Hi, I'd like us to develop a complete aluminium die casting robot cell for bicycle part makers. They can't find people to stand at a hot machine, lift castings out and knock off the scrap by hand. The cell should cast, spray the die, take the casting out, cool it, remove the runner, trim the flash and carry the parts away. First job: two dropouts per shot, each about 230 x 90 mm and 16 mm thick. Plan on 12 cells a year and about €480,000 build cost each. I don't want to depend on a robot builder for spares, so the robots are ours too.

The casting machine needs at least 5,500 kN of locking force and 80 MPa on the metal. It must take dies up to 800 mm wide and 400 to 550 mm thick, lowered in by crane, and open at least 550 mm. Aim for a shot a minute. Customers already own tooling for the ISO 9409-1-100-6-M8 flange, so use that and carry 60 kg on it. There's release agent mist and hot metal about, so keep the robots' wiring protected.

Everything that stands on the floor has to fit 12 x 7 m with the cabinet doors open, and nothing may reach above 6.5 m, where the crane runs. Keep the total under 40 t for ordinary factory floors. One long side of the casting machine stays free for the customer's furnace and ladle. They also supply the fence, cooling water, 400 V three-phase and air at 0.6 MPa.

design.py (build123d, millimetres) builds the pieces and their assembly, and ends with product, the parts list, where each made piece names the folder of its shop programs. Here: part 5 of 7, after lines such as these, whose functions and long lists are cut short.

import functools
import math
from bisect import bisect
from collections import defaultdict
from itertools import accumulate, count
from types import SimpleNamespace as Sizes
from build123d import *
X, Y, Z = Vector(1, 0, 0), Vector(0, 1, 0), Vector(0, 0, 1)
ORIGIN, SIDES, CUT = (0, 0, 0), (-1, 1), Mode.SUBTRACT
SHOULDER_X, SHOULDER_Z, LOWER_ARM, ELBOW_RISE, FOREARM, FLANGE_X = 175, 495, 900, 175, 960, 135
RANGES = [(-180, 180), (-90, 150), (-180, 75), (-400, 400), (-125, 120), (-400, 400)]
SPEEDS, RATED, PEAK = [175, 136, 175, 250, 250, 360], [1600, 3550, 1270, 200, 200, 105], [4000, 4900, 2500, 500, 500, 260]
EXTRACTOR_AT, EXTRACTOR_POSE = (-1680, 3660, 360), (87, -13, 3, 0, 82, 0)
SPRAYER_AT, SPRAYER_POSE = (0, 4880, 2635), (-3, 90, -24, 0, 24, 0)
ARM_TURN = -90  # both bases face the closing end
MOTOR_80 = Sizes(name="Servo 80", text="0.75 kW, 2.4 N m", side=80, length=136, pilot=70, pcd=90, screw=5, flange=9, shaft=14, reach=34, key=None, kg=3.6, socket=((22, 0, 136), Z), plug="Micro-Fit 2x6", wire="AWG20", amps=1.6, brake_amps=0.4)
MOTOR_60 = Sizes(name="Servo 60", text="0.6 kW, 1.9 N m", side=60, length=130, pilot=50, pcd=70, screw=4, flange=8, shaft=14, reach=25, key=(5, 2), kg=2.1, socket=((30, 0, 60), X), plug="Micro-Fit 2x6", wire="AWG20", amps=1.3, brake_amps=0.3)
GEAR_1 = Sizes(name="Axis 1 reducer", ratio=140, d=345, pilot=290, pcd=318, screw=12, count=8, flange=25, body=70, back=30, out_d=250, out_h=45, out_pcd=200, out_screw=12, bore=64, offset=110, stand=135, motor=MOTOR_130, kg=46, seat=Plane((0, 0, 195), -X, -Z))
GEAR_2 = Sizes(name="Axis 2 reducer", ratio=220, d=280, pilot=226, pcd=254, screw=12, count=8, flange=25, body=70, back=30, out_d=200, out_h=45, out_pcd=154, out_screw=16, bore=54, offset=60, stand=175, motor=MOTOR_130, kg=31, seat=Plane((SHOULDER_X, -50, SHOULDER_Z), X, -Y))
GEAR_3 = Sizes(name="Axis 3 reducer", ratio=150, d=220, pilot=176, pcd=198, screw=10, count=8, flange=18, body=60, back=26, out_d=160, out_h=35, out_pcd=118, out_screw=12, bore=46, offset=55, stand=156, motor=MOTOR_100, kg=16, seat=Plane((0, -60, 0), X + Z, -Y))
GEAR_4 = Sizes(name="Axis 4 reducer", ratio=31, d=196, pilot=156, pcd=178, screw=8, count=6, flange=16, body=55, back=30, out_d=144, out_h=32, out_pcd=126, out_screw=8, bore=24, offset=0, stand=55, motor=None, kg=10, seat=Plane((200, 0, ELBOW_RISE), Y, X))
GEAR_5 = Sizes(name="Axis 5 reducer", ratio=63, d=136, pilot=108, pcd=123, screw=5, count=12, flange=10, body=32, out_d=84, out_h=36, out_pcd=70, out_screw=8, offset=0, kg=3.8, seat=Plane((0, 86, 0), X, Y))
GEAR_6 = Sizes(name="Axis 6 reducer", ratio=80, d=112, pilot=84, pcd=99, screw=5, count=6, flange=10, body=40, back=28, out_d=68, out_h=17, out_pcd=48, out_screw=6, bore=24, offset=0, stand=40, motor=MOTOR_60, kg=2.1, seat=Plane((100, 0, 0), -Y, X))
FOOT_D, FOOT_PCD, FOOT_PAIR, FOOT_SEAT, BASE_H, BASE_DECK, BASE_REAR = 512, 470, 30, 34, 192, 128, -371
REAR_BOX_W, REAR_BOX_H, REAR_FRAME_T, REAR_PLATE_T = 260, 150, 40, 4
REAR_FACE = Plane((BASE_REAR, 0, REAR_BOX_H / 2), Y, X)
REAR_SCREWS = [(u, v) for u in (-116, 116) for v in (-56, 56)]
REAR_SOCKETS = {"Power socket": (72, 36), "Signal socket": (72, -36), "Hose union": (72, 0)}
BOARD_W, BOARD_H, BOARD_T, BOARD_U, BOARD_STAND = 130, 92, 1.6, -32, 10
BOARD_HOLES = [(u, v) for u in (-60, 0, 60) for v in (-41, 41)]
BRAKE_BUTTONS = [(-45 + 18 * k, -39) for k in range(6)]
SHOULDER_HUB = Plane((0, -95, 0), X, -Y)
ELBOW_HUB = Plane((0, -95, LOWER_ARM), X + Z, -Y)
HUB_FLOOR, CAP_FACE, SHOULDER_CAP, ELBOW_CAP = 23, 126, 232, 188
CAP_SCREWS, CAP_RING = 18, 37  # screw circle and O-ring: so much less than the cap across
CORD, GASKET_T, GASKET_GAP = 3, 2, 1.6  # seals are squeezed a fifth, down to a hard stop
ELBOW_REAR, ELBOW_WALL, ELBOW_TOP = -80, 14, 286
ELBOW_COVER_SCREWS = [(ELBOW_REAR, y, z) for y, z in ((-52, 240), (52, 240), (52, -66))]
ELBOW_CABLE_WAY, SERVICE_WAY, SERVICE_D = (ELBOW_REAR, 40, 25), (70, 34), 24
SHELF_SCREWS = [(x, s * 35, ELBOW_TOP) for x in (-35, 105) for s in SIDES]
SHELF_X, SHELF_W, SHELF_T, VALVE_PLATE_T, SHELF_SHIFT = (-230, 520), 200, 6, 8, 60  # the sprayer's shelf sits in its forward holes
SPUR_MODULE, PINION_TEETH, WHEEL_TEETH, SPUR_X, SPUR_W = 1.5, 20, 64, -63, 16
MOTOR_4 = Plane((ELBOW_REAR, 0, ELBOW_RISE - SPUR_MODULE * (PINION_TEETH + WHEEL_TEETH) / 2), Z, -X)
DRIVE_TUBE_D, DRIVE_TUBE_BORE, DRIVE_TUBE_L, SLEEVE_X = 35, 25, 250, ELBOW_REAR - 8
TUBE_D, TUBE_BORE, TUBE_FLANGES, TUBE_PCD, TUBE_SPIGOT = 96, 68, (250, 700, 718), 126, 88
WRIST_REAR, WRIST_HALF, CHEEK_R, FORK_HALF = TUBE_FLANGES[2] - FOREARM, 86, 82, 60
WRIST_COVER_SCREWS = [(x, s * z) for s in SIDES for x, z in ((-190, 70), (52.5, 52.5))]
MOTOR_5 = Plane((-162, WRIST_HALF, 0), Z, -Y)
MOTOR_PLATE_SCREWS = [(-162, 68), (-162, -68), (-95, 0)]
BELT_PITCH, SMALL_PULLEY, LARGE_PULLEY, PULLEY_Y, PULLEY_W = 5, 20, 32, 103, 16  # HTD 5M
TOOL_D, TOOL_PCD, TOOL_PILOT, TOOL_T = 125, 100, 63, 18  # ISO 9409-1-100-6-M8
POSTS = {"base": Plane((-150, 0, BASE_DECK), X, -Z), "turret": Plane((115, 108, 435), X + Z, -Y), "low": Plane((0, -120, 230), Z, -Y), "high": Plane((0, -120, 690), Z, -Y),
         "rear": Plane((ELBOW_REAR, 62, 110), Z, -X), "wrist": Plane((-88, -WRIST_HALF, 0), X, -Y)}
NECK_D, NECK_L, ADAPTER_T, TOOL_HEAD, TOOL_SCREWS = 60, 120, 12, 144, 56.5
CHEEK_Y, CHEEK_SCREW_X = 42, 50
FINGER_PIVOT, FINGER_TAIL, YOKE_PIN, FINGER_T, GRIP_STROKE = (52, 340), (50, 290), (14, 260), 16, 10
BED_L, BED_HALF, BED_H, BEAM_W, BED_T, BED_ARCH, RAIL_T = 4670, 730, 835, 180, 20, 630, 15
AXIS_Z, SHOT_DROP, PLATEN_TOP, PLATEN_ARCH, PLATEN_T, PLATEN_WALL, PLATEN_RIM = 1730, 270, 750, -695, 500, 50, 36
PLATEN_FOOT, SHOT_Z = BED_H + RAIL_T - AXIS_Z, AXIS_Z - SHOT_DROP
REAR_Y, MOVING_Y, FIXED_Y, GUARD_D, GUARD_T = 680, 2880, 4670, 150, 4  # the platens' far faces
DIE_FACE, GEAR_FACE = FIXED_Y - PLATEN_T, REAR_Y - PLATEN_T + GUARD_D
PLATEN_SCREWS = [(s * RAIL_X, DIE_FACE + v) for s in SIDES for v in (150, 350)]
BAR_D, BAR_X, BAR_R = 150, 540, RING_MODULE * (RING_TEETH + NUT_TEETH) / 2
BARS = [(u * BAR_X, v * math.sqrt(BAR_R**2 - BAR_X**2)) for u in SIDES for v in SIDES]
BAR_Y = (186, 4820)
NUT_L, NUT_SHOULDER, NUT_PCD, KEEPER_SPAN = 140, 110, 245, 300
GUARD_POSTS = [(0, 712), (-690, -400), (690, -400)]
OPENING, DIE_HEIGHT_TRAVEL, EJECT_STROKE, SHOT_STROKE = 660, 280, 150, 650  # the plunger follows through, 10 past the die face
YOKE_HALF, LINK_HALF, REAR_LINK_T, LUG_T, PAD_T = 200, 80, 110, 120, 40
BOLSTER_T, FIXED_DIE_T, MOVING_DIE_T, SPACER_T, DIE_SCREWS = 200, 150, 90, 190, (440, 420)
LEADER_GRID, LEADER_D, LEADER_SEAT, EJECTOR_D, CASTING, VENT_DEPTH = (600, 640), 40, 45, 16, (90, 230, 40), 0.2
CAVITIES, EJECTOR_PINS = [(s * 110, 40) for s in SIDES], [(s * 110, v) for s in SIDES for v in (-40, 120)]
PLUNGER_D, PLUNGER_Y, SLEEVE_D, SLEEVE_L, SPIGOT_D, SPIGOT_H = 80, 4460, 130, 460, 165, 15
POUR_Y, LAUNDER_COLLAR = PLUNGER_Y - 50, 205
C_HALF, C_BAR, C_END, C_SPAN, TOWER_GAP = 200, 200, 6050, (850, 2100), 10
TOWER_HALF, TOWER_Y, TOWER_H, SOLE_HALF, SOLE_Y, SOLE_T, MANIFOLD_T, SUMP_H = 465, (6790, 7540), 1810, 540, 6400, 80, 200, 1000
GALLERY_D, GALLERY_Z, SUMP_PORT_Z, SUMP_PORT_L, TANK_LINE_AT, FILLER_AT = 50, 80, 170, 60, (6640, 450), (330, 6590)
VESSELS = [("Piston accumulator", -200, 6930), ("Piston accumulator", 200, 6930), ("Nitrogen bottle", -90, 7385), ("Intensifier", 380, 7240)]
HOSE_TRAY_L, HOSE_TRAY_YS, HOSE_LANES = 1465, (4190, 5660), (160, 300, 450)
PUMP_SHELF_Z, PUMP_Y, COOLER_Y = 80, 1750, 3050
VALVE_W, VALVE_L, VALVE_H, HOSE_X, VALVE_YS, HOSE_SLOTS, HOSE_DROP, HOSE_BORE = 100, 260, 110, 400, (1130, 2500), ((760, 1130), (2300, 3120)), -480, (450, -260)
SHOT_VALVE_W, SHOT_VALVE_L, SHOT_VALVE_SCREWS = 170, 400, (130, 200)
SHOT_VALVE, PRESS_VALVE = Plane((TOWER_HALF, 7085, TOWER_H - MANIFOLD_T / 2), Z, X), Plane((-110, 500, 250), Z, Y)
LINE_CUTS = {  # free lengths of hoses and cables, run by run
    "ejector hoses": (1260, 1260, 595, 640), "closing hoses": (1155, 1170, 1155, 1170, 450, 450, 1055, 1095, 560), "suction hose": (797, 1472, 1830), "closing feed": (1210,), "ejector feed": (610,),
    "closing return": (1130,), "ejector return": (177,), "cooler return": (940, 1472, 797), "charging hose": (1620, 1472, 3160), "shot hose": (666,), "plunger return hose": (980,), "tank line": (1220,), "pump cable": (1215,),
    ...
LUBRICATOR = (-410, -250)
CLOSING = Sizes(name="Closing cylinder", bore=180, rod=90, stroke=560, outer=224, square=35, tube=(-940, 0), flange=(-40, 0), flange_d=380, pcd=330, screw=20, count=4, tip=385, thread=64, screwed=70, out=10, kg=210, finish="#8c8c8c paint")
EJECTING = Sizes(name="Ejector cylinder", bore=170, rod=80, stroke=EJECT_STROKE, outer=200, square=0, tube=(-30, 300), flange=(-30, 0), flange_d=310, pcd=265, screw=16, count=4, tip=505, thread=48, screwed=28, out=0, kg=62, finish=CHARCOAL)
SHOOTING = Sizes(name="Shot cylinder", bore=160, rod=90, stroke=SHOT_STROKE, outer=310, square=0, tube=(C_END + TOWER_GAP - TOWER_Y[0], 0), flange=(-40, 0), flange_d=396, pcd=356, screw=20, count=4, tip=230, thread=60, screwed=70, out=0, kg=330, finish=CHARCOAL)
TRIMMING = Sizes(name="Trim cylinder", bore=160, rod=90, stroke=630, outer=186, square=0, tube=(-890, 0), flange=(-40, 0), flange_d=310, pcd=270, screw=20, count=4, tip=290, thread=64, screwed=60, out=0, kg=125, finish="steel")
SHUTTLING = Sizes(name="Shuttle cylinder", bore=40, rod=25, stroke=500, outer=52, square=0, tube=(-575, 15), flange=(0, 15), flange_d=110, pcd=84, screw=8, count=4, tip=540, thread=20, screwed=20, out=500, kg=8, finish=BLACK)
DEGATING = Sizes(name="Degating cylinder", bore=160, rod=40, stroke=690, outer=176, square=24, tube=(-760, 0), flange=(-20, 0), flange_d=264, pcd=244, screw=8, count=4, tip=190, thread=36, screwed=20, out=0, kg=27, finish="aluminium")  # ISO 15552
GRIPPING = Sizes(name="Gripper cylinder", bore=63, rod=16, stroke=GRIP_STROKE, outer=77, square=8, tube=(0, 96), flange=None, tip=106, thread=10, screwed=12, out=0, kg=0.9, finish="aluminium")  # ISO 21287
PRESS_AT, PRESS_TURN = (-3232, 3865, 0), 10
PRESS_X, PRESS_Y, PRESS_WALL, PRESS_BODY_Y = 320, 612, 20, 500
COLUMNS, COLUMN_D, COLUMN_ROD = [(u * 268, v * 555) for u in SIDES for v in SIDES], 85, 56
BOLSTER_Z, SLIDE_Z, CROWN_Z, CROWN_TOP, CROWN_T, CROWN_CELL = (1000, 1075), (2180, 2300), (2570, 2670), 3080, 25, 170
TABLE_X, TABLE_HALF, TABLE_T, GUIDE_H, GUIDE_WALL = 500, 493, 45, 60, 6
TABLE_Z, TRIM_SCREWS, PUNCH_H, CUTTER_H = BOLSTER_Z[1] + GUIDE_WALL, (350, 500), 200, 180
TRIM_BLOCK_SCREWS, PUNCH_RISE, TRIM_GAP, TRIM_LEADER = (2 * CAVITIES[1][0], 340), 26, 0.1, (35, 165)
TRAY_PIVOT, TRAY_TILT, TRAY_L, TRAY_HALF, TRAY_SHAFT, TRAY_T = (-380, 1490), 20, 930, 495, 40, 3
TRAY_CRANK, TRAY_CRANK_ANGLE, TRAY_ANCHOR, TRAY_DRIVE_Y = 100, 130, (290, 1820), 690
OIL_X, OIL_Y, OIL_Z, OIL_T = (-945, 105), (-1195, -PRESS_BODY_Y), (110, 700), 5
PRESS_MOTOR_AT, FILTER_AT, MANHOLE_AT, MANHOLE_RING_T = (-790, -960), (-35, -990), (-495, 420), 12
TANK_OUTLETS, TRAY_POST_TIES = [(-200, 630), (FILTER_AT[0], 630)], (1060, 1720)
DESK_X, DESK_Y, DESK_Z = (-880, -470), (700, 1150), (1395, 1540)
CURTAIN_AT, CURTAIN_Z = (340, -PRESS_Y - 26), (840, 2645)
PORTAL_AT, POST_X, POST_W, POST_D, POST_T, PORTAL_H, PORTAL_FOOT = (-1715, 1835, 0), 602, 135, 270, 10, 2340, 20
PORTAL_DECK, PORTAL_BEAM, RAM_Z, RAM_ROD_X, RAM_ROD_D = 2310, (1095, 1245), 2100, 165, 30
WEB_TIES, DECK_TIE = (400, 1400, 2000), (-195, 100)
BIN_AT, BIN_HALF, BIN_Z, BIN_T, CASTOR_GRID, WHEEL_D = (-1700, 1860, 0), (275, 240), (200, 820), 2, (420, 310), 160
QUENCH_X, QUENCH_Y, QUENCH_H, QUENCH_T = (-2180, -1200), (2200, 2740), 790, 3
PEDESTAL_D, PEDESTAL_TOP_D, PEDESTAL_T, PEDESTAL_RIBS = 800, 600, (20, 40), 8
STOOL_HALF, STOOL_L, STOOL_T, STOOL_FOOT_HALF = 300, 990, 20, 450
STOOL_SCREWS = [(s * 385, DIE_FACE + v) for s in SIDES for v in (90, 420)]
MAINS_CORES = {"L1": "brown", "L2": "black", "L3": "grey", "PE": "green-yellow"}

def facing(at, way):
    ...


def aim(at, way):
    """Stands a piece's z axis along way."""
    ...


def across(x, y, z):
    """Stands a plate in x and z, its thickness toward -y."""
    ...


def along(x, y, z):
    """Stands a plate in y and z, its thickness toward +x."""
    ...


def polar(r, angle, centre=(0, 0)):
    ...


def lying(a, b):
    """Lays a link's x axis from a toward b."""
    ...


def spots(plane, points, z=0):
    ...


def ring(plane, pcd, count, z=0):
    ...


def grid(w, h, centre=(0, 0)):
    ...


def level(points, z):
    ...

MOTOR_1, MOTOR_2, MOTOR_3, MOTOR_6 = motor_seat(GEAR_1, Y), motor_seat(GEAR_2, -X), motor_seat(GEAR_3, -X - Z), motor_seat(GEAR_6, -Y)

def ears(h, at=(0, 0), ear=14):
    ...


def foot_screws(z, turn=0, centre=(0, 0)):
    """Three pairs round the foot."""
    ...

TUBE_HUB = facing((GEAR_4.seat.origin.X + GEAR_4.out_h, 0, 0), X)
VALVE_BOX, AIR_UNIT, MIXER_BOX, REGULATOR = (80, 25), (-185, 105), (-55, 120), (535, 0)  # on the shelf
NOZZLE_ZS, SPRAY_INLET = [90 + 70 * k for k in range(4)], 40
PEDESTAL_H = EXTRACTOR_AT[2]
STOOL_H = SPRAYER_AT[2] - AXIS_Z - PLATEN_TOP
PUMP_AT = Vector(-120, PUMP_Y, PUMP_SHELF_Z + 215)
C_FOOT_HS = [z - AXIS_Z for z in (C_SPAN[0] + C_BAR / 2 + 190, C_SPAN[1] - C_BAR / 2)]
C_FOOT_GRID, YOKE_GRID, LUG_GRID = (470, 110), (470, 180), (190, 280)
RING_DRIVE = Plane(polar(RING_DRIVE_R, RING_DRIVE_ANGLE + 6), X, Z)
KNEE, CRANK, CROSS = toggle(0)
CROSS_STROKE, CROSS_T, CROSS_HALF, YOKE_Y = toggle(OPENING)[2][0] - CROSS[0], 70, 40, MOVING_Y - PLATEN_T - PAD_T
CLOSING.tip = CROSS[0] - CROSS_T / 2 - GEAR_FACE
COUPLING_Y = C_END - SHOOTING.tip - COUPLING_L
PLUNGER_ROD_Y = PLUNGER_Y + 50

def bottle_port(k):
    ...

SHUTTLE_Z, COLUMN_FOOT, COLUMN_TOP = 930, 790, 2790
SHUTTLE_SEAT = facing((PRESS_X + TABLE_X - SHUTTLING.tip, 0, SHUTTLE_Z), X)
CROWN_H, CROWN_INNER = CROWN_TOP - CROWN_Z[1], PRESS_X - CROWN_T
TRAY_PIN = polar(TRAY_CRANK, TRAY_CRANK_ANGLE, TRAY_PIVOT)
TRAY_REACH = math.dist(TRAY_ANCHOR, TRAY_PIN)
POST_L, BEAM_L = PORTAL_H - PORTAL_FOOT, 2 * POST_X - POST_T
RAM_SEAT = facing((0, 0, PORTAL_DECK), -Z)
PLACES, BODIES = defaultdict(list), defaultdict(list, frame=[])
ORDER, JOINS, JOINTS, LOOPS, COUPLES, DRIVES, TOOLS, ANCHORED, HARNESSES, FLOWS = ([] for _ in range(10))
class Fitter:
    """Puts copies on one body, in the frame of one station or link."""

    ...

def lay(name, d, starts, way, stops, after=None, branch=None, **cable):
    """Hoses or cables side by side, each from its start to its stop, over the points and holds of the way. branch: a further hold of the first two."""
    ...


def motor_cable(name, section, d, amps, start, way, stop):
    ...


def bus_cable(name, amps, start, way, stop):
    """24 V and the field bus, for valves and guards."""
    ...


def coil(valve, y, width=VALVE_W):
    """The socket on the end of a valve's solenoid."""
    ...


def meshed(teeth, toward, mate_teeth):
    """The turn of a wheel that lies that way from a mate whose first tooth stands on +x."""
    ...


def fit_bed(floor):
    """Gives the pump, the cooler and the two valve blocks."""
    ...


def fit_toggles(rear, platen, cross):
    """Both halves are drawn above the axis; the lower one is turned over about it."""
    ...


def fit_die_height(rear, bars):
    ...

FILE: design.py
def fit_machine():
    trays = Fitter().several("Hose tray", [across(0, y + HOSE_TRAY_L / 2, 0) for y in HOSE_TRAY_YS])
    ANCHORED.extend(trays)
    pump, cooler, (closing_valve, ejector_valve) = fit_bed(Fitter())
    fixed = Fitter(Pos(0, 0, AXIS_Z))
    rear = fixed.joint("die height", "slide", (0, REAR_Y, 0), Y)
    platen = fixed.joint("moving platen", "slide", (0, MOVING_Y, 0), Y)
    cross = rear.joint("closing", "slide", (0, CROSS[0], 0), Y, (0, round(CROSS_STROKE, 1)))
    ejector = platen.joint("ejector", "slide", (0, MOVING_Y, 0), Y, (0, EJECT_STROKE))
    plunger = fixed.joint("plunger", "slide", (0, C_END, -SHOT_DROP), -Y, (0, SHOT_STROKE))
    front = fixed.put("Fixed platen", across(0, FIXED_Y, 0))
    for s in SIDES:
        fixed.screws(20, 70, [(x, y, PLATEN_FOOT + PLATEN_RIM) for x, y in PLATEN_SCREWS if x * s > 0], Z, out=[Z * 100, X * s * 300])
    moving = platen.put("Moving platen", across(0, MOVING_Y, 0))
    for y, s in ((MOVING_Y - PLATEN_T + 8, 1), (MOVING_Y - 8, -1)):
        platen.several("Platen bush", [aim((x, y, z), Y * s) for x, z in BARS], -Y * s, press=moving)
    back = MOVING_Y - PLATEN_T
    barrel, _ = platen.cylinder(EJECTING, facing((0, back, 0), Y), ejector.body, -Y * 600, 320000, 100, 55)
    lay("ejector hoses", 20, [ejector_valve((s * 25, 100, VALVE_H), Z) for s in SIDES], [platen.post("Tall tie post", Plane((HOSE_X, back, HOSE_DROP), Z, -Y), 20)],
        [platen.port(barrel, (EJECTING.flange_d / 2 - 2, back - 16, s * 22), X) for s in SIDES])
    platen.put("Lubricator", across(LUBRICATOR[0], MOVING_Y - PLATEN_T, LUBRICATOR[1]), -Y)
    platen.screws(5, 12, [(x, MOVING_Y - PLATEN_T - 4, z) for x, z in ears(280, LUBRICATOR)], -Y)
    rear.put("Rear platen", across(0, REAR_Y, 0))
    fit_toggles(rear, platen, cross)

    # Sleeve and die
    fixed.put("Shot sleeve", aim((0, DIE_FACE, -SHOT_DROP), Y), -Y * 500, press=front)
    fixed.put("Die bolster", across(0, DIE_FACE, 0), [-Y * 30, Z * 1300])
    die = fixed.put("Fixed die", across(0, DIE_FACE - BOLSTER_T, 0), Z * 1300)
    fixed.several("Leader pin", [across(x, DIE_FACE - BOLSTER_T - FIXED_DIE_T, z) for x, z in grid(*LEADER_GRID)], -Y, press=die)
    fixed.screws(20, 300, [(x, DIE_FACE - BOLSTER_T - 70, z) for x, z in grid(*DIE_SCREWS)], -Y)
    ejector_y, die_way = MOVING_Y - PLATEN_T + EJECTING.tip, Rot(0, 0, 180) * Plane.XZ.location
    ejector.put("Ejector plate", Pos(0, ejector_y, 0) * die_way, Y)
    ejector.several("Ejector pin", [aim((x, ejector_y + 30, z), Y) for x, z in EJECTOR_PINS], Y)
    platen.several("Die spacer", [Pos(s * DIE_SCREWS[0] / 2, MOVING_Y + SPACER_T / 2, -350) for s in SIDES], Z * 1300)
    platen.put("Moving die", Pos(0, MOVING_Y + SPACER_T, 0) * die_way, [Y * 100, Z * 1300])
    platen.screws(20, 280, [(x, MOVING_Y + SPACER_T + 60, z) for x, z in grid(*DIE_SCREWS)], Y)

    # Bars, nuts, closing cylinder and guard
    bars = fixed.several("Tie bar", [aim((x, BAR_Y[0], z), Y) for x, z in BARS], -Y * 5000)
    fixed.several("Bar nut", [aim((x, FIXED_Y, z), Y) for x, z in BARS], Y)
    for x, z in BARS:
        fixed.screws(12, 45, ring(facing((x, FIXED_Y, z), Y), NUT_PCD, 4, 25), Y)
        fixed.put("Set screw", aim((x + BAR_D / 2 + 25, FIXED_Y + NUT_L - 40, z), X), [X * 60, Y * 400])
    ports = fit_die_height(rear, bars)
    fixed.several("Bar cap", [across(x, BAR_Y[0], z) for x, z in BARS], -Y)
    fixed.screws(10, 30, [(x, BAR_Y[0] - 8, z) for x, z in BARS], -Y, "ISO10642")
    barrel, _ = rear.cylinder(CLOSING, facing((0, GEAR_FACE, 0), Y), cross.body, -Y * 600, 356000, 220, 70)
    ports += [rear.port(barrel, (CLOSING.outer / 2, GEAR_FACE - 115, s * 25 - 40), X) for s in SIDES]
    beside = rear.post("Tall tie post", Plane((RING_DRIVE.origin.X, REAR_Y, 0), Z, Y), 28, [Y * 100, X * 500])
    through = [[rear.point((HOSE_BORE[0] + u, y, HOSE_BORE[1] + s * 19 + v)) for u, y, v in ((0, REAR_Y - 30, 0), (0, GEAR_FACE, 0), (-110, GEAR_FACE - 110, 110))] for s in SIDES]
    lay("closing hoses", 28, [closing_valve((*at, VALVE_H), Z) for at in grid(50, 60, (0, -70))], [rear.post("Tall tie post", Plane((HOSE_X, REAR_Y, HOSE_DROP), Z, Y), 28, [Y * 100, Z * 100, X * 500]), [[], [], *through]],
        ports, branch=beside, after=f"Tall tie post-{len(PLACES['Tall tie post'])}")
    bench = rear.aside()
    hood = bench.put("Guard hood", across(0, GEAR_FACE, 0))
    bench.put("Guard face", across(0, GEAR_FACE - GUARD_D + GUARD_T, 0), -Y, weld=hood)
    rear.group("guard", bench, -Y * 1000)
    rear.screws(8, 20, [(x, GEAR_FACE - GUARD_D, z) for x, z in GUARD_POSTS], -Y)

    # Shot end
    shot = lambda y: aim((0, y, -SHOT_DROP), Y)
    fixed.put("Launder", Pos(0, POUR_Y, -SHOT_DROP), Y)
    fixed.put("Set screw", aim((SLEEVE_D / 2 + 24, POUR_Y + LAUNDER_COLLAR, -SHOT_DROP), X), [X * 30, Y * 400])
    plunger.put("Plunger tip", shot(PLUNGER_Y), Y)
    plunger.put("Plunger rod", shot(PLUNGER_ROD_Y), Y)
    plunger.put("Plunger coupling", shot(COUPLING_Y), Y)
    bench = fixed.aside()
    back = bench.put("C-frame back", across(0, C_END, -SHOT_DROP))
    for h in C_FOOT_HS:
        arm = bench.put("C-frame arm", Pos(0, FIXED_Y + PAD_T, h - C_BAR / 2), -Y, weld=back)
        bench.put("C-frame foot", across(0, FIXED_Y + PAD_T, h), -Y, weld=arm)
    fixed.group("C-frame", bench, Y * 1300)
    fixed.screws(20, 70, [(x, FIXED_Y + PAD_T, z) for h in C_FOOT_HS for x, z in grid(*C_FOOT_GRID, (0, h))], Y)
    barrel, _ = fixed.cylinder(SHOOTING, facing((0, C_END, -SHOT_DROP), -Y), plunger.body, Y, 280000, 6000, 70, peak=450000)
    floor = Fitter()
    sole = floor.put("Shot sole", way=Y * 1300)
    ANCHORED.append(sole)
    near = floor.put("Tower end", across(0, TOWER_Y[0] + BED_T, SOLE_T), Y * 900, weld=sole)
    sides = floor.several("Tower side", [along(x, 0, SOLE_T) for x in (-TOWER_HALF, TOWER_HALF - BED_T)], Y * 900, weld=[sole, near])
    far = floor.put("Tower end", across(0, TOWER_Y[1], SOLE_T), Y, weld=[sole, *sides])
    floor.put("Shot manifold", Pos(0, 0, TOWER_H - MANIFOLD_T), weld=[near, far, *sides])
    sump = floor.put("Sump wall", Pos(0, 0, SOLE_T), [-Y * 100, X * 1200], weld=[sole, *sides])
    floor.put("Sump lid", Pos(0, 0, SUMP_H - 6), X * 1200, weld=[sump, near])
    sump_ports = floor.several("Sump port", [across(x, SOLE_Y + 70, SUMP_PORT_Z) for x in HOSE_LANES[:2]], -Y * 100, weld=sump)
    elbow = floor.put("Sump elbow", along(TOWER_HALF + 6, *TANK_LINE_AT), X, weld=sump)
    floor.put("Filler cap", Pos(*FILLER_AT, SUMP_H), Z * 150)
    floor.screws(5, 10, ring(Plane((*FILLER_AT, SUMP_H + 4)), 73, 3), Z)
    vessels = [floor.put(name, Pos(x, y, TOWER_H), Z * 2200) for name, x, y in VESSELS]
    for k, name in enumerate(("Left gas pipe", "Right gas pipe")):
        floor.put(name, lying(bottle_port(k), VESSELS[k][1:]), Z * 1100, crimp=[vessels[k], vessels[2]])

    # Oil: from the sump through the pump to the valve blocks, and back through the cooler
    shot_valve = functools.partial(floor.on(at=SHOT_VALVE.location).port, floor.put("Shot valve", SHOT_VALVE, X))
    floor.screws(20, 140, spots(SHOT_VALVE, grid(*SHOT_VALVE_SCREWS), VALVE_H), X)
    end = lambda u, s, length=VALVE_L: ((u, s * length / 2, VALVE_H / 2), Y * s)
    _, x, y = VESSELS[0]
    FLOWS.append({"of": "oil", "bar": 140, "in": (x, y, TOWER_H), "out": (TOWER_HALF - 5, y, TOWER_H - MANIFOLD_T + GALLERY_Z), "bore": 32})
    outlet = lambda y: floor.port(pump, (PUMP_AT.X + 95, PUMP_Y + y, PUMP_AT.Z), X)
    tank = lambda k: floor.port(sump_ports[k], (HOSE_LANES[k], SOLE_Y + 70 - SUMP_PORT_L, SUMP_PORT_Z), -Y)
    lane = lambda k, d: [floor.tie(tray, (HOSE_LANES[k], y, 3 + d / 2), Y) for tray, y in zip(trays, HOSE_TRAY_YS)]
    for name, d, start, way, stop in (
            ("suction hose", 60, tank(0), lane(0, 60)[::-1], floor.port(pump, PUMP_AT + Y * 720, Y)),
            ("closing feed", 28, outlet(480), [], closing_valve(*end(-25, 1))),
            ("ejector feed", 28, outlet(560), [(200, 2340, 420)], ejector_valve((-25, -100, VALVE_H), Z)),
            ("closing return", 28, closing_valve(*end(25, 1)), [], ejector_valve(*end(25, -1))),
            ("ejector return", 28, ejector_valve(*end(-25, 1)), [], floor.port(cooler, (HOSE_X - 45, COOLER_Y - 245, PUMP_SHELF_Z + 65), -Y)),
            ("cooler return", 38, floor.port(cooler, (300, COOLER_Y + 245, PUMP_SHELF_Z + 84), Y), lane(1, 38), tank(1)),
            ("charging hose", 20, ejector_valve(*end(25, 1)), [(450, 3450, 110), *lane(2, 20), (520, 6350, 110), (560, 7000, 250), (530, 7470, 1500)], shot_valve(*end(0, -1, SHOT_VALVE_L))),
            ("shot hose", 66, shot_valve(*end(-44, 1, SHOT_VALVE_L)), [], floor.port(barrel, (SHOOTING.outer / 2, TOWER_Y[0] - 270, SHOT_Z), X)),
            ("tank line", 60, shot_valve((-SHOT_VALVE_W / 2, 150, VALVE_H / 2), -X), [], floor.port(elbow, Vector(TOWER_HALF + 60, *TANK_LINE_AT) + Z * 40, Z)),
            ("plunger return hose", 66, shot_valve(*end(44, 1, SHOT_VALVE_L)), [], floor.port(barrel, (SHOOTING.outer / 2, C_END + 120, SHOT_Z), X))):
        lay(name, d, [start], way, [stop])
    motor_cable("pump cable", 25, 26, 66, floor.duct(-400, 860), [(-400, 1300, 480)], floor.port(pump, PUMP_AT + (0, -60, 220), -Y, "lead"))
    bus_cable("closing valve cable", 2.5, floor.duct(150, 880), [], coil(closing_valve, -80))
    bus_cable("ejector valve cable", 1.3, coil(closing_valve, 80), [(150, PUMP_Y, PUMP_SHELF_Z + 10)], coil(ejector_valve, -80))
    bus_cable("shot valve cable", 2.1, floor.duct(SOLE_HALF + 30, SHOT_VALVE.origin.Y + 150), [], coil(shot_valve, 0, SHOT_VALVE_W))


def fit_stands():
    floor = Fitter(Pos(*EXTRACTOR_AT[:2]))
    foot = floor.put("Pedestal foot")
    ANCHORED.append(foot)
    ribs = floor.several("Pedestal rib", [Rot(0, 0, 360 * k / PEDESTAL_RIBS) * across(0, 10, PEDESTAL_T[0]) for k in range(PEDESTAL_RIBS)], weld=foot)
    floor.put("Pedestal top", Pos(0, 0, PEDESTAL_H - PEDESTAL_T[1]), weld=ribs)
    platen = Fitter(Pos(0, DIE_FACE, AXIS_Z + PLATEN_TOP))
    bench = platen.aside()
    foot = bench.put("Stool foot")
    webs = bench.several("Stool web", [along(x, 0, STOOL_T) for x in (-STOOL_HALF, -STOOL_T / 2, STOOL_HALF - STOOL_T)], weld=foot)
    for s, web in zip(SIDES, webs[::2]):
        bench.put("Stool gusset", Pos(s * STOOL_HALF, 230, STOOL_T) * Rot(0, 0, 90 - 90 * s) * across(0, STOOL_T / 2, 0), weld=[foot, web])
    bench.put("Stool top", Pos(0, 0, STOOL_H - STOOL_T), weld=webs)
    platen.group("stool", bench)
    platen.screws(20, 50, [(x, y - DIE_FACE, STOOL_T) for x, y in STOOL_SCREWS], Z)


def fit_servo(link, rotor, m, seat, screw_length):
    """Motor and screws; gives its fixed part and its rotor."""
    parts = link.unit([(f"{m.name} {part}", rotor.body if part == "rotor" else link.body) for part in ("stator", "rotor", "brake", "resolver")], seat, seat.z_dir)
    link.screws(m.screw, screw_length, ring(seat, m.pcd, 4, m.flange), seat.z_dir)
    return parts[:2]


def fit_reducer(link, driven, rotor, g, hub, joint=None, motor_at=None):
    """hub: where the unit's seat lies in the driven link's frame. Gives the input, whose keyway is turned to the motor's key."""
    inlet = Plane(g.seat.from_local_coords((g.offset, 0, 0)), (motor_at or g.seat).x_dir, g.seat.z_dir)
    parts = link.step([link.copy(g.name + " case", g.seat), driven.copy(g.name + " output", hub), rotor.copy(g.name + " input", inlet)], g.seat.z_dir)
    COUPLES.append({"follows": rotor.body, "drive": joint or driven.body, "ratio": g.ratio, "between": [parts[2], parts[1]], "unit": True})
    return parts[2]


def case_screws(link, g, length):
    link.screws(g.screw, length, ring(g.seat, g.pcd, g.count, g.flange), g.seat.z_dir)


def fit_main_drive(joint, link, other, g, hub, motor_at, axis, screw_length):
    """Gear unit, motor and cable seal of axis 1, 2 or 3; the output is fast to the other link."""
    rotor = link.joint(joint + " rotor", "hinge", motor_at.origin, axis)
    fit_reducer(link, other, rotor, g, hub, joint, motor_at)
    case_screws(link, g, screw_length)
    link.put("Cable seal", motor_at.location * Pos(g.motor.socket[0][0], 0, 0), motor_at.z_dir, press=BODIES[link.body][0])
    return fit_servo(link, rotor, g.motor, motor_at, 30)

def fit_arm(name, at, pose, box, shelf_shift=0):
    """Builds one arm on the bench, from the base outward, and screws it to its stand. Gives the elbow, the flange and the way for the tool's hoses."""
    stand = Fitter(Pos(*at) * Rot(0, 0, ARM_TURN))
    links = [stand.aside()]
    offsets = [ORIGIN, (SHOULDER_X, 0, SHOULDER_Z), (0, 0, LOWER_ARM), (0, 0, ELBOW_RISE), (FOREARM, 0, 0), (FLANGE_X, 0, 0)]
    for k, (offset, axis, angle, span) in enumerate(zip(offsets, (Z, Y, Y, X, Y, X), pose, RANGES)):
        link = links[-1].joint(f"{name} {k + 1}", "hinge", offset, axis, (span[0] - angle, span[1] - angle))
        links.append(link.on(at=Pos(*offset) * Rot(*(axis * angle))))
    base, turret, lower, elbow, forearm, tilt, flange = links
    wrist, motors, holds = forearm.on(at=Pos(FOREARM, 0, 0)), [], {}

    # Axis 1: the gear unit hangs in the turret, and the base is screwed to its output from below
    turret.put("Turret")
    motors.append(fit_main_drive(turret.body, turret, base, GEAR_1, GEAR_1.seat, MOTOR_1, Z, 45))
    base.put("Base", way=-Z)
    base.screws(12, 40, ring(GEAR_1.seat, GEAR_1.out_pcd, 6, GEAR_1.out_h + 20), -Z)
    holds["base"] = base.post("Tall tie post", POSTS["base"], 17, -Z)

    # Axis 2
    holds["turret"] = turret.post("Tall tie post", POSTS["turret"], 17, -Y)
    motors.append(fit_main_drive(lower.body, turret, lower, GEAR_2, SHOULDER_HUB.offset(-GEAR_2.out_h), MOTOR_2, Y, 45))
    lower.put("Lower arm", way=-Y)
    lower.screws(16, 50, ring(SHOULDER_HUB, GEAR_2.out_pcd, 6, HUB_FLOOR), -Y)
    for post, hub in (("low", SHOULDER_HUB), ("high", ELBOW_HUB)):
        holds[post] = lower.post("Tall tie post", POSTS[post], 13, [-Y * 30, Z * (hub.origin.Z - POSTS[post].origin.Z), -Y * 150])

    # Axes 3 and 4
    elbow.put("Elbow housing", way=Y)
    steps = elbow.steps
    elbow = Fitter(elbow.frame, elbow.body, [steps.pop()])
    motors.append(fit_main_drive(elbow.body, elbow, lower, GEAR_3, ELBOW_HUB.offset(-GEAR_3.out_h), MOTOR_3, Y, 35))
    quill = elbow.joint(f"{name} 4 drive tube", "hinge", GEAR_4.seat.origin, X)
    rotor = elbow.joint(f"{name} 4 rotor", "hinge", MOTOR_4.origin, X)
    bench = quill.aside()
    tube = bench.put("Drive tube", aim((ELBOW_REAR, 0, ELBOW_RISE), X))
    wheel = bench.put("Axis 4 wheel", aim((SPUR_X, 0, ELBOW_RISE), X), -X, press=tube)
    JOINS.append([fit_reducer(bench.on(elbow.body), forearm, bench, GEAR_4, TUBE_HUB.offset(-GEAR_4.out_h)), tube, "press"])
    elbow.group(f"{name} axis 4 drive", bench, X)
    case_screws(elbow, GEAR_4, 30)
    rings = elbow.unit([("Bearing 6807 outer", elbow.body), ("Bearing 6807 inner", quill.body)], aim((ELBOW_REAR, 0, ELBOW_RISE), X), -X)
    JOINS.extend([[rings[0], BODIES[elbow.body][0], "press"], [rings[1], tube, "press"]])
    bench = elbow.aside()
    motors.append(fit_servo(bench, rotor, MOTOR_80, MOTOR_4, 20))
    motor_screws = bench.steps.pop()
    pinion = bench.on(rotor.body).put("Axis 4 pinion", aim((SPUR_X - 1, 0, MOTOR_4.origin.Z), X) * Rot(0, 0, meshed(PINION_TEETH, -90, WHEEL_TEETH)), X, press=motors[3][1])
    elbow.group(f"{name} axis 4 motor", bench, -X)
    elbow.steps.append(motor_screws)
    COUPLES.append({"follows": rotor.body, "drive": quill.body, "ratio": -WHEEL_TEETH / PINION_TEETH, "between": [pinion, wheel]})
    bench, elbow = elbow, Fitter(elbow.frame, elbow.body, steps)
    elbow.group(f"{name} elbow", bench, Y)
    lower.screws(12, 45, ring(ELBOW_HUB, GEAR_3.out_pcd, 6, HUB_FLOOR), -Y)
    forearm.put("Cable sleeve", aim((SLEEVE_X, 0, 0), X), X, glue=BODIES[forearm.body][0])
    tube = forearm.put("Forearm", way=X)
    forearm.screws(8, 35, ring(TUBE_HUB, GEAR_4.out_pcd, 6, 18), X, out="radial")
    forearm.put("Centring ring", aim((TUBE_FLANGES[2] - 6, 0, 0), X), X)

    # Axes 5 and 6
    housing = wrist.put("Wrist housing", way=X)
    forearm.screws(8, 35, ring(Plane.YZ, TUBE_PCD, 6, TUBE_FLANGES[1]), -X, out="radial")
    shell = tilt.put("Tilt housing", way=X)
    shaft = wrist.joint(f"{name} 5 pulley", "hinge", ORIGIN, Y)
    rotor = wrist.joint(f"{name} 5 rotor", "hinge", MOTOR_5.origin, Y)
    bench = wrist.aside()
    trunnion = tilt.copy("Trunnion", aim((0, -35, 0), -Y), press=shell)
    bench.step([trunnion], -Y)
    rings = bench.unit([("Bearing 6908 outer", wrist.body), ("Bearing 6908 inner", tilt.body)], aim((0, 22 - WRIST_HALF, 0), -Y), Y)
    JOINS.extend([[rings[0], housing, "press"], [rings[1], trunnion, "press"]])
    wrist.group(f"{name} trunnion", bench, -Y)
    bench = wrist.aside()
    stub = fit_reducer(bench, tilt, shaft, GEAR_5, GEAR_5.seat)
    large = bench.on(shaft.body).put("Reducer pulley", aim((0, PULLEY_Y, 0), Y), Y, press=stub)
    wrist.group(f"{name} axis 5 gear unit", bench, Y)
    case_screws(wrist, GEAR_5, 20)
    tilt.screws(GEAR_5.out_screw, 60, ring(GEAR_5.seat, GEAR_5.out_pcd, 6, 9), Y)
    bench = wrist.aside()
    bench.put("Motor plate", across(0, WRIST_HALF + 6, 0))
    motors.append(fit_servo(bench, rotor, MOTOR_80, MOTOR_5, 14))
    small = bench.on(rotor.body).put("Motor pulley", aim((MOTOR_5.origin.X, PULLEY_Y, 0), Y), Y, press=motors[4][1])
    wrist.group(f"{name} axis 5 motor", bench, Y)
    wrist.screws(5, 14, [(x, WRIST_HALF + 6, z) for x, z in MOTOR_PLATE_SCREWS], Y)
    belt = wrist.put("Wrist belt", across(0, PULLEY_Y + PULLEY_W - 2, 0), "wound")
    COUPLES.append({"follows": rotor.body, "drive": shaft.body, "between": [small, large], "belt": belt})
    rotor, bench = tilt.joint(f"{name} 6 rotor", "hinge", ORIGIN, X), tilt.aside()
    fit_reducer(bench, flange, rotor, GEAR_6, GEAR_6.seat.offset(-FLANGE_X), motor_at=MOTOR_6)
    motors.append(fit_servo(bench, rotor, MOTOR_60, MOTOR_6, 16))
    tilt.group(f"{name} axis 6 drive", bench, X)
    case_screws(tilt, GEAR_6, 20)
    flange = flange.on(at=Plane(ORIGIN, -Y, X).location)
    TOOLS.append({"on": flange.put("Tool flange"), "at": flange.point(ORIGIN), "payload_kg": 60})
    flange.screws(6, 16, ring(Plane.XY, GEAR_6.out_pcd, 6, -12), Z)
    flange.put("Flange dowel", Pos(TOOL_PCD / 2, 0, -12), press=TOOLS[-1]["on"])
    DRIVES.extend({"joint": f"{name} {k + 1}", "by": motors[k], "rated": RATED[k], "peak": PEAK[k], "speed": SPEEDS[k], "brake": True} for k in range(6))

    grommet = elbow.put("Harness grommet", aim(ELBOW_CABLE_WAY, -X), -X, press=BODIES[elbow.body][0])
    holds["elbow"] = {"by": grommet, "at": elbow.point(X * 4 + ELBOW_CABLE_WAY), "along": elbow.way(X)}
    holds["rear"] = elbow.post("Tall tie post", POSTS["rear"], 9, -X)
    holds["wrist"] = wrist.post("Low tie post", POSTS["wrist"], 8, -Y)

    # Connector plate with the resolver board, then the covers
    rear = base.on(at=REAR_FACE.offset(-REAR_FRAME_T - 2 * GASKET_GAP).location)
    for z in (REAR_FRAME_T + GASKET_GAP, 0):
        rear.put("Connector gasket", Pos(0, 0, z + GASKET_GAP - GASKET_T), -Z)
        rear.several("Stop washer", [Pos(*at, z) for at in REAR_SCREWS], -Z)
        if z:
            rear.put("Connector frame", Pos(0, 0, GASKET_GAP), -Z)
    bench, holes = rear.aside(), [(u + BOARD_U, v) for u, v in BOARD_HOLES]
    panel = bench.put("Connector plate", Pos(0, 0, -REAR_PLATE_T))
    sockets = [fit_control(bench, piece, Plane((*at, -REAR_PLATE_T), X, -Z), REAR_PLATE_T) for piece, at in REAR_SOCKETS.items()]
    bench.several("Board standoff", [Pos(*at) for at in holes])
    bench.several("Button boot", [aim((u + BOARD_U, v, 0), -Z) for u, v in BRAKE_BUTTONS], press=panel)
    card = bench.aside()
    board = card.put("Resolver board", Pos(BOARD_U, 0, BOARD_STAND))
    card.several("Brake button", [aim((u + BOARD_U, v, BOARD_STAND), -Z) for u, v in BRAKE_BUTTONS], -Z, solder=board)
    bench.group(f"{name} board", card)
    bench.screws(3, 8, level(holes, BOARD_STAND + BOARD_T), Z)
    rear.group(f"{name} connector plate", bench, -Z)
    rear.screws(6, 55, level(REAR_SCREWS, -REAR_PLATE_T), -Z)
    wire_arm(name, Sizes(base=base, turret=turret, lower=lower, elbow=elbow, wrist=wrist, tilt=tilt, rear=rear), motors, holds, panel, sockets, board, box)
    for piece, hub, d in (("Shoulder cap", SHOULDER_HUB, SHOULDER_CAP), ("Elbow cap", ELBOW_HUB, ELBOW_CAP)):
        bench = lower.aside()
        bench.put(piece.replace("cap", "O-ring"), hub.offset(CAP_FACE + 0.4 * CORD), Y, press=bench.put(piece, hub.offset(CAP_FACE)))
        lower.group(f"{name} {piece.lower()}", bench, -Y)
        lower.screws(5, 12, ring(hub, d - CAP_SCREWS, 4, CAP_FACE + 4), -Y)
    elbow.put("Elbow cover", way=-X)
    elbow.screws(5, 20, [Vector(at) - X * 8 for at in ELBOW_COVER_SCREWS], -X)
    for piece, s in (("Wrist cable cover", -1), ("Belt cover", 1)):
        wrist.put("Wrist gasket", aim((0, s * WRIST_HALF, 0), Y * s), Y * s)
        wrist.put(piece, aim((0, s * WRIST_HALF, 0), Y * s), Y * s)
        wrist.screws(4, 20, [(x, s * (WRIST_HALF + 10), z) for x, z in WRIST_COVER_SCREWS], Y * s)
    elbow.put("Elbow shelf", along(SHELF_X[0] + shelf_shift, 0, ELBOW_TOP))
    elbow.put("Valve plate", Pos(shelf_shift, 0, ELBOW_TOP + SHELF_T))
    elbow.screws(8, 25, [Vector(at) + Z * (SHELF_T + VALVE_PLATE_T) for at in SHELF_SCREWS], Z)
    stand.group(name, base, Z * 1500)
    stand.screws(16, 50, foot_screws(FOOT_SEAT), Z, out="radial")
    dress = [forearm.point((420, 170, 0)), {"by": "tape", "on": tube, "at": forearm.point((600, TUBE_D / 2 + 4, 0)), "along": forearm.way(X)}, wrist.point((-230, 130, 0)), wrist.point((0, 230, 0)), tilt.point((200, 190, 0))]
    return Fitter(elbow.frame, elbow.body), Fitter(flange.frame, flange.body), dress


def fit_control(panel, piece, face, t, *nut_moves):
    """A control or socket in its 22 mm hole, with its ring nut."""
    copy = panel.put(piece, face, face.z_dir)
    panel.put("Panel nut", face.offset(-t).reverse(), [face.z_dir * -60, *nut_moves])
    return copy


def fit_on_shelf(elbow, piece, at, length, z):
    """Gives a function for the unit's ports."""
    copy = elbow.put(piece, Pos(*at, z))
    elbow.screws(5, 10, level(ears(length, at), z + 4), Z)
    return functools.partial(elbow.on(at=Pos(*at, z)).port, copy)


def fit_tool_head(flange):
    """Adapter, neck and head on the bench; gives the bench, turned as the head is, and the head."""
    bench = flange.aside()
    neck = bench.put("Tool neck", Pos(0, 0, ADAPTER_T), weld=bench.put("Tool adapter"))
    bench = bench.on(at=Rot(0, 0, 90))
    return bench, bench.put("Tool head", Pos(0, 0, ADAPTER_T + NECK_L), weld=neck)


def fit_tool(flange, bench, name):
    flange.group(name, bench, Z * 60)
    flange.screws(8, 25, ring(Plane.XY, TOOL_PCD, 6, ADAPTER_T), Z, out="radial")


def fit_extractor():
    elbow, flange, dress = fit_arm("extractor", EXTRACTOR_AT, EXTRACTOR_POSE, "Valve box-1")
    valve = fit_on_shelf(elbow, "Valve box", VALVE_BOX, 130, ELBOW_TOP + SHELF_T + VALVE_PLATE_T)
    regulator = fit_on_shelf(elbow, "Air unit", AIR_UNIT, 150, ELBOW_TOP + SHELF_T + VALVE_PLATE_T)
    for name, z in (("air to regulator", 20), ("air from regulator", 45)):
        lay(name, 6, [valve((-100, 40, z), -X)], [], [regulator((62.5, -40, z), X)])
    tool, head = fit_tool_head(flange)
    yoke = tool.joint("grip", "slide", Z * TOOL_HEAD, Z, (0, GRIP_STROKE))
    barrel, _ = tool.cylinder(GRIPPING, Plane.XY.offset(TOOL_HEAD), yoke.body, Z, 1870, 100)
    tool.screws(6, 25, level(grid(TOOL_SCREWS, TOOL_SCREWS), ADAPTER_T + NECK_L), -Z, out="radial")
    yoke.put("Gripper yoke", across(0, FINGER_T / 2, YOKE_PIN[1]))
    for side, turn in (("left", Location()), ("right", Rot(0, 0, 180))):
        at = lambda point, y=0: (point[0], y, point[1])
        link = yoke.on(at=turn).joint(f"{side} finger link", "hinge", at(YOKE_PIN), Y)
        finger = tool.on(at=turn).joint(f"{side} finger", "hinge", at(FINGER_PIVOT), Y)
        link.loop(finger, at(FINGER_TAIL), Y)
        first = link.put("Gripper link", across(0, -FINGER_T / 2 - 0.2, 0) * lying(YOKE_PIN, FINGER_TAIL), -Y)
        finger.put("Gripper finger", across(*at(FINGER_PIVOT, FINGER_T / 2)))
        second = link.put("Gripper link", across(0, FINGER_T / 2 + 6.2, 0) * lying(YOKE_PIN, FINGER_TAIL), Y)
        link.several("Link pin", [aim(at(point, -15), Y) for point in (YOKE_PIN, FINGER_TAIL)], Y, press=[first, second])
    cheeks = []
    for s in SIDES:
        cheeks.append(tool.put("Gripper cheek", across(0, s * (CHEEK_Y + 4) + 4, 0), Y * s))
        tool.screws(6, 20, [(u * CHEEK_SCREW_X, s * (CHEEK_Y + 8), TOOL_HEAD - 6) for u in SIDES], Y * s)
    tool.several("Finger pin", [aim((s * FINGER_PIVOT[0], -50, FINGER_PIVOT[1]), Y) for s in SIDES], Y, press=cheeks)
    fit_tool(flange, tool, "gripper")
    lay("gripper air", 4, [valve((100, 45, z), X) for z in (25, 45)], dress, [tool.port(barrel, (GRIPPING.outer / 2, 0, TOOL_HEAD + z), X) for z in (22, 78)])


def fit_sprayer():
    elbow, flange, dress = fit_arm("sprayer", SPRAYER_AT, SPRAYER_POSE, "Mixer box-1", SHELF_SHIFT)
    mixer = fit_on_shelf(elbow, "Mixer box", MIXER_BOX, 300, ELBOW_TOP + SHELF_T + VALVE_PLATE_T)
    regulator = fit_on_shelf(elbow, "Spray regulator", REGULATOR, 70, ELBOW_TOP + SHELF_T)
    for name, y in (("agent to regulator", -10), ("agent from regulator", 10)):
        lay(name, 6, [mixer((150, y - MIXER_BOX[1], 14), X)], [], [regulator((-40, y, 20), -X)])
    tool, _ = fit_tool_head(flange)
    bench = tool.aside()
    manifold = bench.put("Spray manifold", Pos(0, 0, TOOL_HEAD))
    bench.put("Manifold plug", Pos(0, 0, TOOL_HEAD + 1), -Z)
    tool.group("spray manifold", bench)
    tool.screws(6, 25, level(grid(TOOL_SCREWS, TOOL_SCREWS), ADAPTER_T + NECK_L), -Z, out="radial")
    for s in SIDES:
        tool.several("Spray nozzle", [aim((s * 40, 0, TOOL_HEAD + z), X * s) for z in NOZZLE_ZS], X * s)
    fit_tool(flange, tool, "spray head")
    FLOWS.append({"of": "water", "bar": 6, "in": tool.point((0, 38, TOOL_HEAD + SPRAY_INLET)), "out": tool.point((62, 0, TOOL_HEAD + NOZZLE_ZS[-1])), "bore": 2.5})
    lay("spray hose", 6, [mixer((150, 20, 30), X)], dress, [tool.port(manifold, (0, 40, TOOL_HEAD + SPRAY_INLET), Y)])


def fit_trim_die(link, face, piece, name, way):
    bench = link.on(at=face.location).aside()
    bench.put("Trim shoe")
    for x, _ in CAVITIES:
        copy = bench.put(piece, Pos(x, 0, 30))
        if piece == "Trim punch":
            bench.put("Leader pin", Pos(x, 0, 30) * Pos(*TRIM_LEADER, PUNCH_H - PUNCH_RISE), press=copy)
    bench.screws(10, 50, level(grid(*TRIM_BLOCK_SCREWS), 0.5), -Z, "ISO10642")
    link.group(name, bench, way)
    link.screws(16, 55, spots(face, grid(*TRIM_SCREWS), 30), face.z_dir, out=[face.z_dir * 70, X * 900])


def fit_tray(press, valve):
    x, z = TRAY_PIVOT
    tray = press.joint("tray", "hinge", (x, 0, z), Y)
    barrel = press.joint("tray barrel", "hinge", (TRAY_ANCHOR[0], TRAY_DRIVE_Y, TRAY_ANCHOR[1]), Y)
    stroke = TRAY_REACH - math.dist(TRAY_ANCHOR, polar(TRAY_CRANK, TRAY_CRANK_ANGLE - 45, TRAY_PIVOT))
    barrel = barrel.on(at=across(0, TRAY_DRIVE_Y, 0) * lying(TRAY_ANCHOR, TRAY_PIN))
    ram = barrel.joint("tray ram", "slide", ORIGIN, -X, (0, round(stroke)))
    ram.loop(tray, X * TRAY_REACH, Z)
    bench = tray.aside()
    shaft = bench.put("Tray shaft", aim((x, -PRESS_Y, z), Y))
    pan = bench.put("Tray", Pos(x, 0, z) * Rot(0, -TRAY_TILT, 0) * along(20 - TRAY_L, 0, TRAY_SHAFT / 2), weld=shaft)
    for s in SIDES:
        bench.put("Tray arm", across(x, s * (TRAY_HALF + 10) + 10, z), Y * s, weld=pan)
        bench.on(press.body).put("Tray bracket", Pos(COLUMNS[0][0], s * COLUMNS[1][1], z - 90), Y * s)
    bench.put("Tray crank", across(0, TRAY_DRIVE_Y - 16, 0) * lying(TRAY_PIVOT, TRAY_PIN), Y, weld=shaft)
    press.group("tray", bench, Z * 1500)
    press.several("Set screw", [aim((COLUMNS[0][0] + COLUMN_D / 2 + 25, s * COLUMNS[1][1], z + v), X) for s in SIDES for v in (-55, 5)], X * 100)
    parts = barrel.unit([("Tray cylinder barrel", barrel.body), ("Tray cylinder rod", ram.body)], Location(), -Z)
    DRIVES.append({"joint": ram.body, "by": parts, "rated": 3800, "peak": 5900, "speed": 40})  # behind the reducing valve, at 3 MPa
    for link, (u, v) in ((press, TRAY_ANCHOR), (tray, TRAY_PIN)):
        link.put("Shoulder screw", aim((u, TRAY_DRIVE_Y - 16, v), Y), Y)
    lay("tray hoses", 15, valve(35), [press.post("Tie post", Plane((TRAY_ANCHOR[0], TRAY_DRIVE_Y - 16, BOLSTER_Z[0] + 300), Z, Y), 15)], [barrel.port(parts[0], (u, 31, 0), Y) for u in (85, 115)])


def fit_press():
    press = Fitter(Pos(*PRESS_AT) * Rot(0, 0, PRESS_TURN))
    slide = press.joint("trim ram", "slide", Z * SLIDE_Z[0], -Z, (0, TRIMMING.stroke))
    table = press.joint("shuttle", "slide", SHUTTLE_SEAT.origin, -X, (0, TABLE_X))
    near = press.put("Press end", across(0, PRESS_WALL - PRESS_BODY_Y, 0))
    walls = [press.put("Press side", along(-PRESS_X, 0, 0), Z * 1100, weld=near), press.put("Press front", along(SHUTTLE_SEAT.origin.X - PRESS_WALL, 0, 0), Z * 1100, weld=near)]
    walls += [near, press.put("Press end", across(0, PRESS_BODY_Y, 0), Y, weld=list(walls))]
    for s, wall in zip(SIDES, walls):
        face = SHUTTLE_SEAT.origin.X if s > 0 else -PRESS_X
        ANCHORED.extend(press.several("Anchor lug", [Pos(face, v * 300, 0) * Rot(0, 0, 90 - 90 * s) for v in SIDES], X * s, weld=wall))
    bolster = press.put("Press bolster", Pos(0, 0, BOLSTER_Z[0]), weld=walls)
    press.several("Table guide", [Pos(-PRESS_X, s * (TABLE_HALF + GUIDE_WALL + 0.5), BOLSTER_Z[1] + GUIDE_H / 2) * Plane(ORIGIN, Z * s, X).location for s in SIDES], weld=bolster)
    press.put("Tray post", Pos(TRAY_ANCHOR[0], (PRESS_Y + TRAY_DRIVE_Y - 16) / 2, BOLSTER_Z[0]), Y, weld=bolster)
    press.put("Scrap chute", across(0, PRESS_BODY_Y - 10, 0), -X, weld=bolster)

    # Shuttle, columns, slide and crown
    block = press.valves("Valve block", PRESS_VALVE)
    valve = lambda v: [block((50, v, h), X) for h in (35, 80)]
    window = lambda x: [press.point((x, PRESS_BODY_Y + 45, 440)), press.point((x, PRESS_BODY_Y - 50, 580))]
    barrel, _ = press.cylinder(SHUTTLING, SHUTTLE_SEAT, table.body, X * 600, 10000, 300, 30)
    for name, start, x, u in zip(("shuttle out hose", "shuttle in hose"), valve(-35), (-550, -60), (-145, -110)):
        lay(name, 15, [start], window(u), [press.port(barrel, SHUTTLE_SEAT.origin + (x, SHUTTLING.outer / 2, 0), Y)], after=barrel)
    bench = table.aside()
    bench.put("Table lug", along(PRESS_X + TABLE_X, 0, SHUTTLE_Z), X, weld=bench.put("Shuttle table", Pos(TABLE_X, 0, TABLE_Z)))
    table.group("shuttle table", bench, X * 670)
    fit_trim_die(table, Plane((TABLE_X, 0, TABLE_Z + TABLE_T)), "Trim punch", "lower trim die", Z)
    press.several("Press column", [Pos(*at, BOLSTER_Z[1]) for at in COLUMNS])
    fit_tray(press, valve)
    bench = slide.aside()
    bench.several("Slide bush", [Pos(*at, SLIDE_Z[0] + 10) for at in COLUMNS], press=bench.put("Press slide", Pos(0, 0, SLIDE_Z[0])))
    slide.group("press slide", bench)
    slide.put("Ram flange", Pos(0, 0, SLIDE_Z[1]))
    slide.screws(20, 60, ring(Plane.XY, 200, 4, SLIDE_Z[1] + 30), Z)
    fit_trim_die(slide, facing(Z * SLIDE_Z[0], -Z), "Trim cutter", "upper trim die", -X * 700)
    bench = press.aside()
    crown = bench.put("Crown plate", Pos(0, 0, CROWN_Z[0]))
    webs = bench.several("Crown web", [across(0, y, CROWN_Z[1]) for y in (-CROWN_CELL, CROWN_CELL + CROWN_T)], weld=crown)
    bench.several("Crown rib", [along(x, 0, CROWN_Z[1]) for x in (-CROWN_CELL - CROWN_T, CROWN_CELL)], Z * 450, weld=[crown, *webs])
    sides = bench.several("Crown side", [along(x, 0, CROWN_Z[1]) for x in (-PRESS_X, CROWN_INNER)], Z * 450, weld=[crown, *webs])
    bench.several("Crown tie", [across(0, y, CROWN_Z[1]) for y in (CROWN_T - PRESS_BODY_Y, PRESS_BODY_Y)], weld=sides)
    press.group("crown", bench)
    press.several("Column rod", [Pos(*at, COLUMN_FOOT) for at in COLUMNS], Z * 2400)
    press.several("Column nut", [Pos(*at, CROWN_Z[1]) for at in COLUMNS])
    for s in SIDES:
        press.several("Column nut", [Pos(x, y, BOLSTER_Z[0] - 100) for x, y in COLUMNS if y * s > 0], [-Z * (BOLSTER_Z[0] - COLUMN_FOOT + 2), Y * s * 150])
    barrel, _ = press.cylinder(TRIMMING, facing(Z * CROWN_Z[1], -Z), slide.body, Z * 800, 318000, 100, 70)
    feet = [Plane((TRAY_ANCHOR[0] + 30, (PRESS_Y + TRAY_DRIVE_Y - 16) / 2, z), Z, X) for z in TRAY_POST_TIES] + [Plane((TRAY_ANCHOR[0], PRESS_Y, sum(CROWN_Z) / 2), Z, Y)]
    lay("trim hoses", 20, valve(100), [*(press.post("Tall tie post", foot, 36) for foot in feet), press.point((130, PRESS_Y - 20, CROWN_Z[1] + 110))],
        [press.port(barrel, (s * 20, TRIMMING.outer / 2 - 2, CROWN_Z[1] + 110), Y) for s in SIDES])

    # Oil tank
    bench = press.aside()
    shell = bench.put("Oil tank shell", across(0, OIL_Y[1] - OIL_T, 0))
    ends = [bench.put("Oil tank back", across(0, OIL_Y[1], 0), Y, weld=shell), bench.put("Oil tank front", across(0, OIL_Y[0] + OIL_T, 0), -Y, weld=shell)]
    bench.put("Manhole ring", across(MANHOLE_AT[0], OIL_Y[0], MANHOLE_AT[1]), -Y, weld=ends[1])
    bench.put("Oil tank lid", Pos(0, 0, OIL_Z[1] - 10), weld=[shell, *ends])
    ANCHORED.extend(bench.several("Oil tank foot", [Pos(*at) for at in grid(560, 300, (sum(OIL_X) / 2, OIL_Y[1] - 230))], -Z, weld=shell))
    bench.several("Hose grommet", [aim((x, OIL_Y[1], z), Y) for x, z in TANK_OUTLETS], Y, press=ends[0])
    press.group("oil tank", bench, -Y)
    pump = press.put("Press pump", Pos(*PRESS_MOTOR_AT, OIL_Z[1]) * Rot(0, 0, 90))
    bowl = press.put("Return filter", Pos(*FILTER_AT, OIL_Z[1]))
    press.screws(8, 20, ring(Plane((*PRESS_MOTOR_AT, OIL_Z[1] + 10)), 265, 4) + level(grid(170, 170, FILTER_AT), OIL_Z[1] + 10), Z)
    stops = [press.port(pump, (PRESS_MOTOR_AT[0] + 55, PRESS_MOTOR_AT[1], MANHOLE_AT[1]), X), press.port(bowl, (FILTER_AT[0], FILTER_AT[1] + 55, TANK_OUTLETS[1][1]), Y)]
    for name, start, stop, (x, z), u in zip(("press feed", "press return"), valve(-100), stops, TANK_OUTLETS, (-220, -185)):
        lay(name, 20, [start], [*window(u), *(press.point((x, OIL_Y[1] + v, z)) for v in (80, -80))], [stop], after=bowl)
    box = Vector(PRESS_MOTOR_AT[0] + 135, PRESS_MOTOR_AT[1] + 55, OIL_Z[1] + 80)
    motor_cable("press pump cable", 2.5, 11, 14, press.duct(box.X, OIL_Y[1] + 40), [press.point((box.X, OIL_Y[1] + 30, OIL_Z[1]))], press.port(pump, box, Y, "lead"))
    manhole = Plane(across(MANHOLE_AT[0], OIL_Y[0] - MANHOLE_RING_T, MANHOLE_AT[1]))
    press.put("Manhole cover", manhole, -Y)
    press.screws(8, 20, ring(manhole, 400, 6, 10), -Y)

    # Guard, light curtain and console
    press.put("Side guard", across(0, CURTAIN_AT[1] + 26, 0), -Y * 100, weld=[bolster, crown])
    curtain = press.put("Light curtain", Pos(*CURTAIN_AT, CURTAIN_Z[0]), -Y * 100)
    press.screws(6, 12, [(CURTAIN_AT[0], CURTAIN_AT[1] + 26, z + 35) for z in (BOLSTER_Z[0], CROWN_Z[0])], Y)
    bench = press.aside()
    front = bench.put("Console front", across(0, DESK_Y[1] - 2, 0))
    sides = [bench.put("Console side", across(0, y, 0), Y * s, weld=front) for y, s in zip((DESK_Y[0] + 2, DESK_Y[1]), SIDES)]
    earth("console", bench, front, Plane((DESK_X[0] + 2, DESK_Y[1] - 200, 930), Y, X), bench.port("Press isolator-1", (DESK_X[0] + 28, DESK_Y[1] - 57, 930), -Y, "ferrule"))
    isolator = fit_control(bench, "Press isolator", facing((DESK_X[0], DESK_Y[1] - 47, 930), -X), 2)
    bench.put("Console back", along(DESK_X[1] - 2, 0, 0), X, weld=sides)
    ANCHORED.extend(sides)
    press.group("console", bench, Y)
    bus_cable("press valve cable", 1.3, press.duct(PRESS_VALVE.origin.X, PRESS_VALVE.origin.Y + VALVE_H / 2), [], coil(block, 0))
    bus_cable("light curtain cable", 0.25, press.duct(*CURTAIN_AT), [], press.port(curtain, (*CURTAIN_AT, CURTAIN_Z[0]), -Z, "M12 4"))
    ends = {"floor": press.duct(DESK_X[0] + 150, DESK_Y[1] - 47), "isolator": {**press.port(isolator, (DESK_X[0] + 40, DESK_Y[1] - 47, 930), X, "ferrule"), "row": press.way(Y), "pitch": 3}}
    loom("press mains", ends, {}, [["floor", *LINE_CUTS["press mains"], "isolator"]], [(*pair, "4 600 V", list(MAINS_CORES), 15) for pair in (ends, reversed(ends))], "@console")


def fit_portal():
    floor = Fitter()
    bench = floor.aside()
    shell = bench.put("Quench shell", across(0, QUENCH_Y[1] - QUENCH_T, 0))
    for y, s in zip((QUENCH_Y[0] + QUENCH_T, QUENCH_Y[1]), SIDES):
        bench.put("Quench end", across(0, y, 0), Y * s, weld=shell)
    floor.group("quench tank", bench)
    ANCHORED.append(shell)
    portal, webs, flanges = Fitter(Pos(*PORTAL_AT)), [], {s: [] for s in SIDES}
    ram = portal.joint("degating ram", "slide", Z * RAM_Z, -Z, (0, DEGATING.stroke))
    bench = portal.aside()
    feet = bench.several("Portal foot", [Pos(s * POST_X, 0, 0) for s in SIDES])
    ANCHORED.extend(feet)
    for side, foot in zip(SIDES, feet):
        post = bench.on(at=Pos(side * POST_X, 0, PORTAL_FOOT))
        webs.append(post.put("Post web", weld=foot))
        for s in SIDES:
            flanges[s].append(post.put("Post flange", Pos(0, s * (POST_D - POST_T) / 2, 0), Y * s, weld=[foot, webs[-1]]))
            post.put("Post gusset", Rot(0, 0, 90 - 90 * s) * along(-POST_T / 2, POST_D / 2, 0), Y * s, weld=[foot, flanges[s][-1]])
    beams = bench.several("Portal beam", [aim((-BEAM_L / 2, s * 95, sum(PORTAL_BEAM) / 2), X) for s in SIDES], Z * 1400, weld=webs)
    bench.put("Degating anvil", Pos(0, 0, PORTAL_BEAM[1]), weld=beams)
    channels = [bench.put("Portal channel", Plane((-POST_X - POST_W / 2, s * POST_D / 2, PORTAL_H - 50), -Z * s, X), Y * s, weld=flanges[s]) for s in SIDES]
    for side, web in zip(SIDES, webs):
        bench.put("Post cap", Pos(side * POST_X, 0, PORTAL_H), weld=[web, *channels])
    deck = bench.put("Cylinder deck", Pos(0, 0, PORTAL_DECK - 25), weld=channels)
    portal.group("portal", bench)
    portal.several("Guide bush", [Pos(s * RAM_ROD_X, 0, PORTAL_DECK - 25) for s in SIDES], -Z, press=deck)
    barrel, _ = portal.cylinder(DEGATING, RAM_SEAT, ram.body, Z, 12000, 300, 40)
    ties = [portal.post("Low tie post", Plane((POST_T / 2 - POST_X, 0, PORTAL_FOOT + z), Z, X), 22) for z in WEB_TIES] + [portal.post("Tie post", Plane((*DECK_TIE, PORTAL_DECK)), 22)]
    # Its 5/2 valve belongs to the cell and is still to be added
    lay("degating air", 12, [portal.duct(POST_W / 2 + 12 - POST_X, s * 12) for s in SIDES], ties,
        [portal.port(barrel, (30, DEGATING.outer / 2, PORTAL_DECK + z), Y) for z in (110, 730)])
    bench = ram.aside()
    bench.several("Degating blade", [across(0, y, RAM_Z) for y in (-35, 55)], -Z, weld=bench.put("Ram plate", Pos(0, 0, RAM_Z)))
    ram.group("degating tool", bench, -Z)
    ram.several("Ram rod nut", [Pos(s * RAM_ROD_X, 0, RAM_Z + 20) for s in SIDES], -Y)
    ram.several("Ram rod", [Pos(s * RAM_ROD_X, 0, RAM_Z) for s in SIDES], Z * 1000)
    floor = Fitter(Pos(*BIN_AT))
    bench = floor.aside()
    walls = [bench.put("Bin floor", Pos(0, 0, BIN_Z[0]))]
    for s in SIDES:
        walls.append(bench.put("Bin corner", Pos(0, 0, BIN_Z[0] + BIN_T) * Rot(0, 0, 90 + 90 * s), Z * 700, weld=list(walls)))
        bench.put("Bin brace", along(s * (BIN_HALF[0] + BIN_T / 2) - BIN_T / 2, 0, 0), X * s, weld=walls[-1])
    for k, at in enumerate(grid(*CASTOR_GRID)):
        wheel = bench.joint(f"castor {k + 1}", "hinge", (*at, WHEEL_D / 2), Y)  # the forks swivel too
        bench.unit([("Castor fork", bench.body), ("Castor wheel", wheel.body)], Pos(*at), -Z)
    bench.several("Nut M12", [Pos(*at, BIN_Z[0] + BIN_T) for at in grid(*CASTOR_GRID)], Z * 700)
    floor.group("bin", bench, -Y * 700)
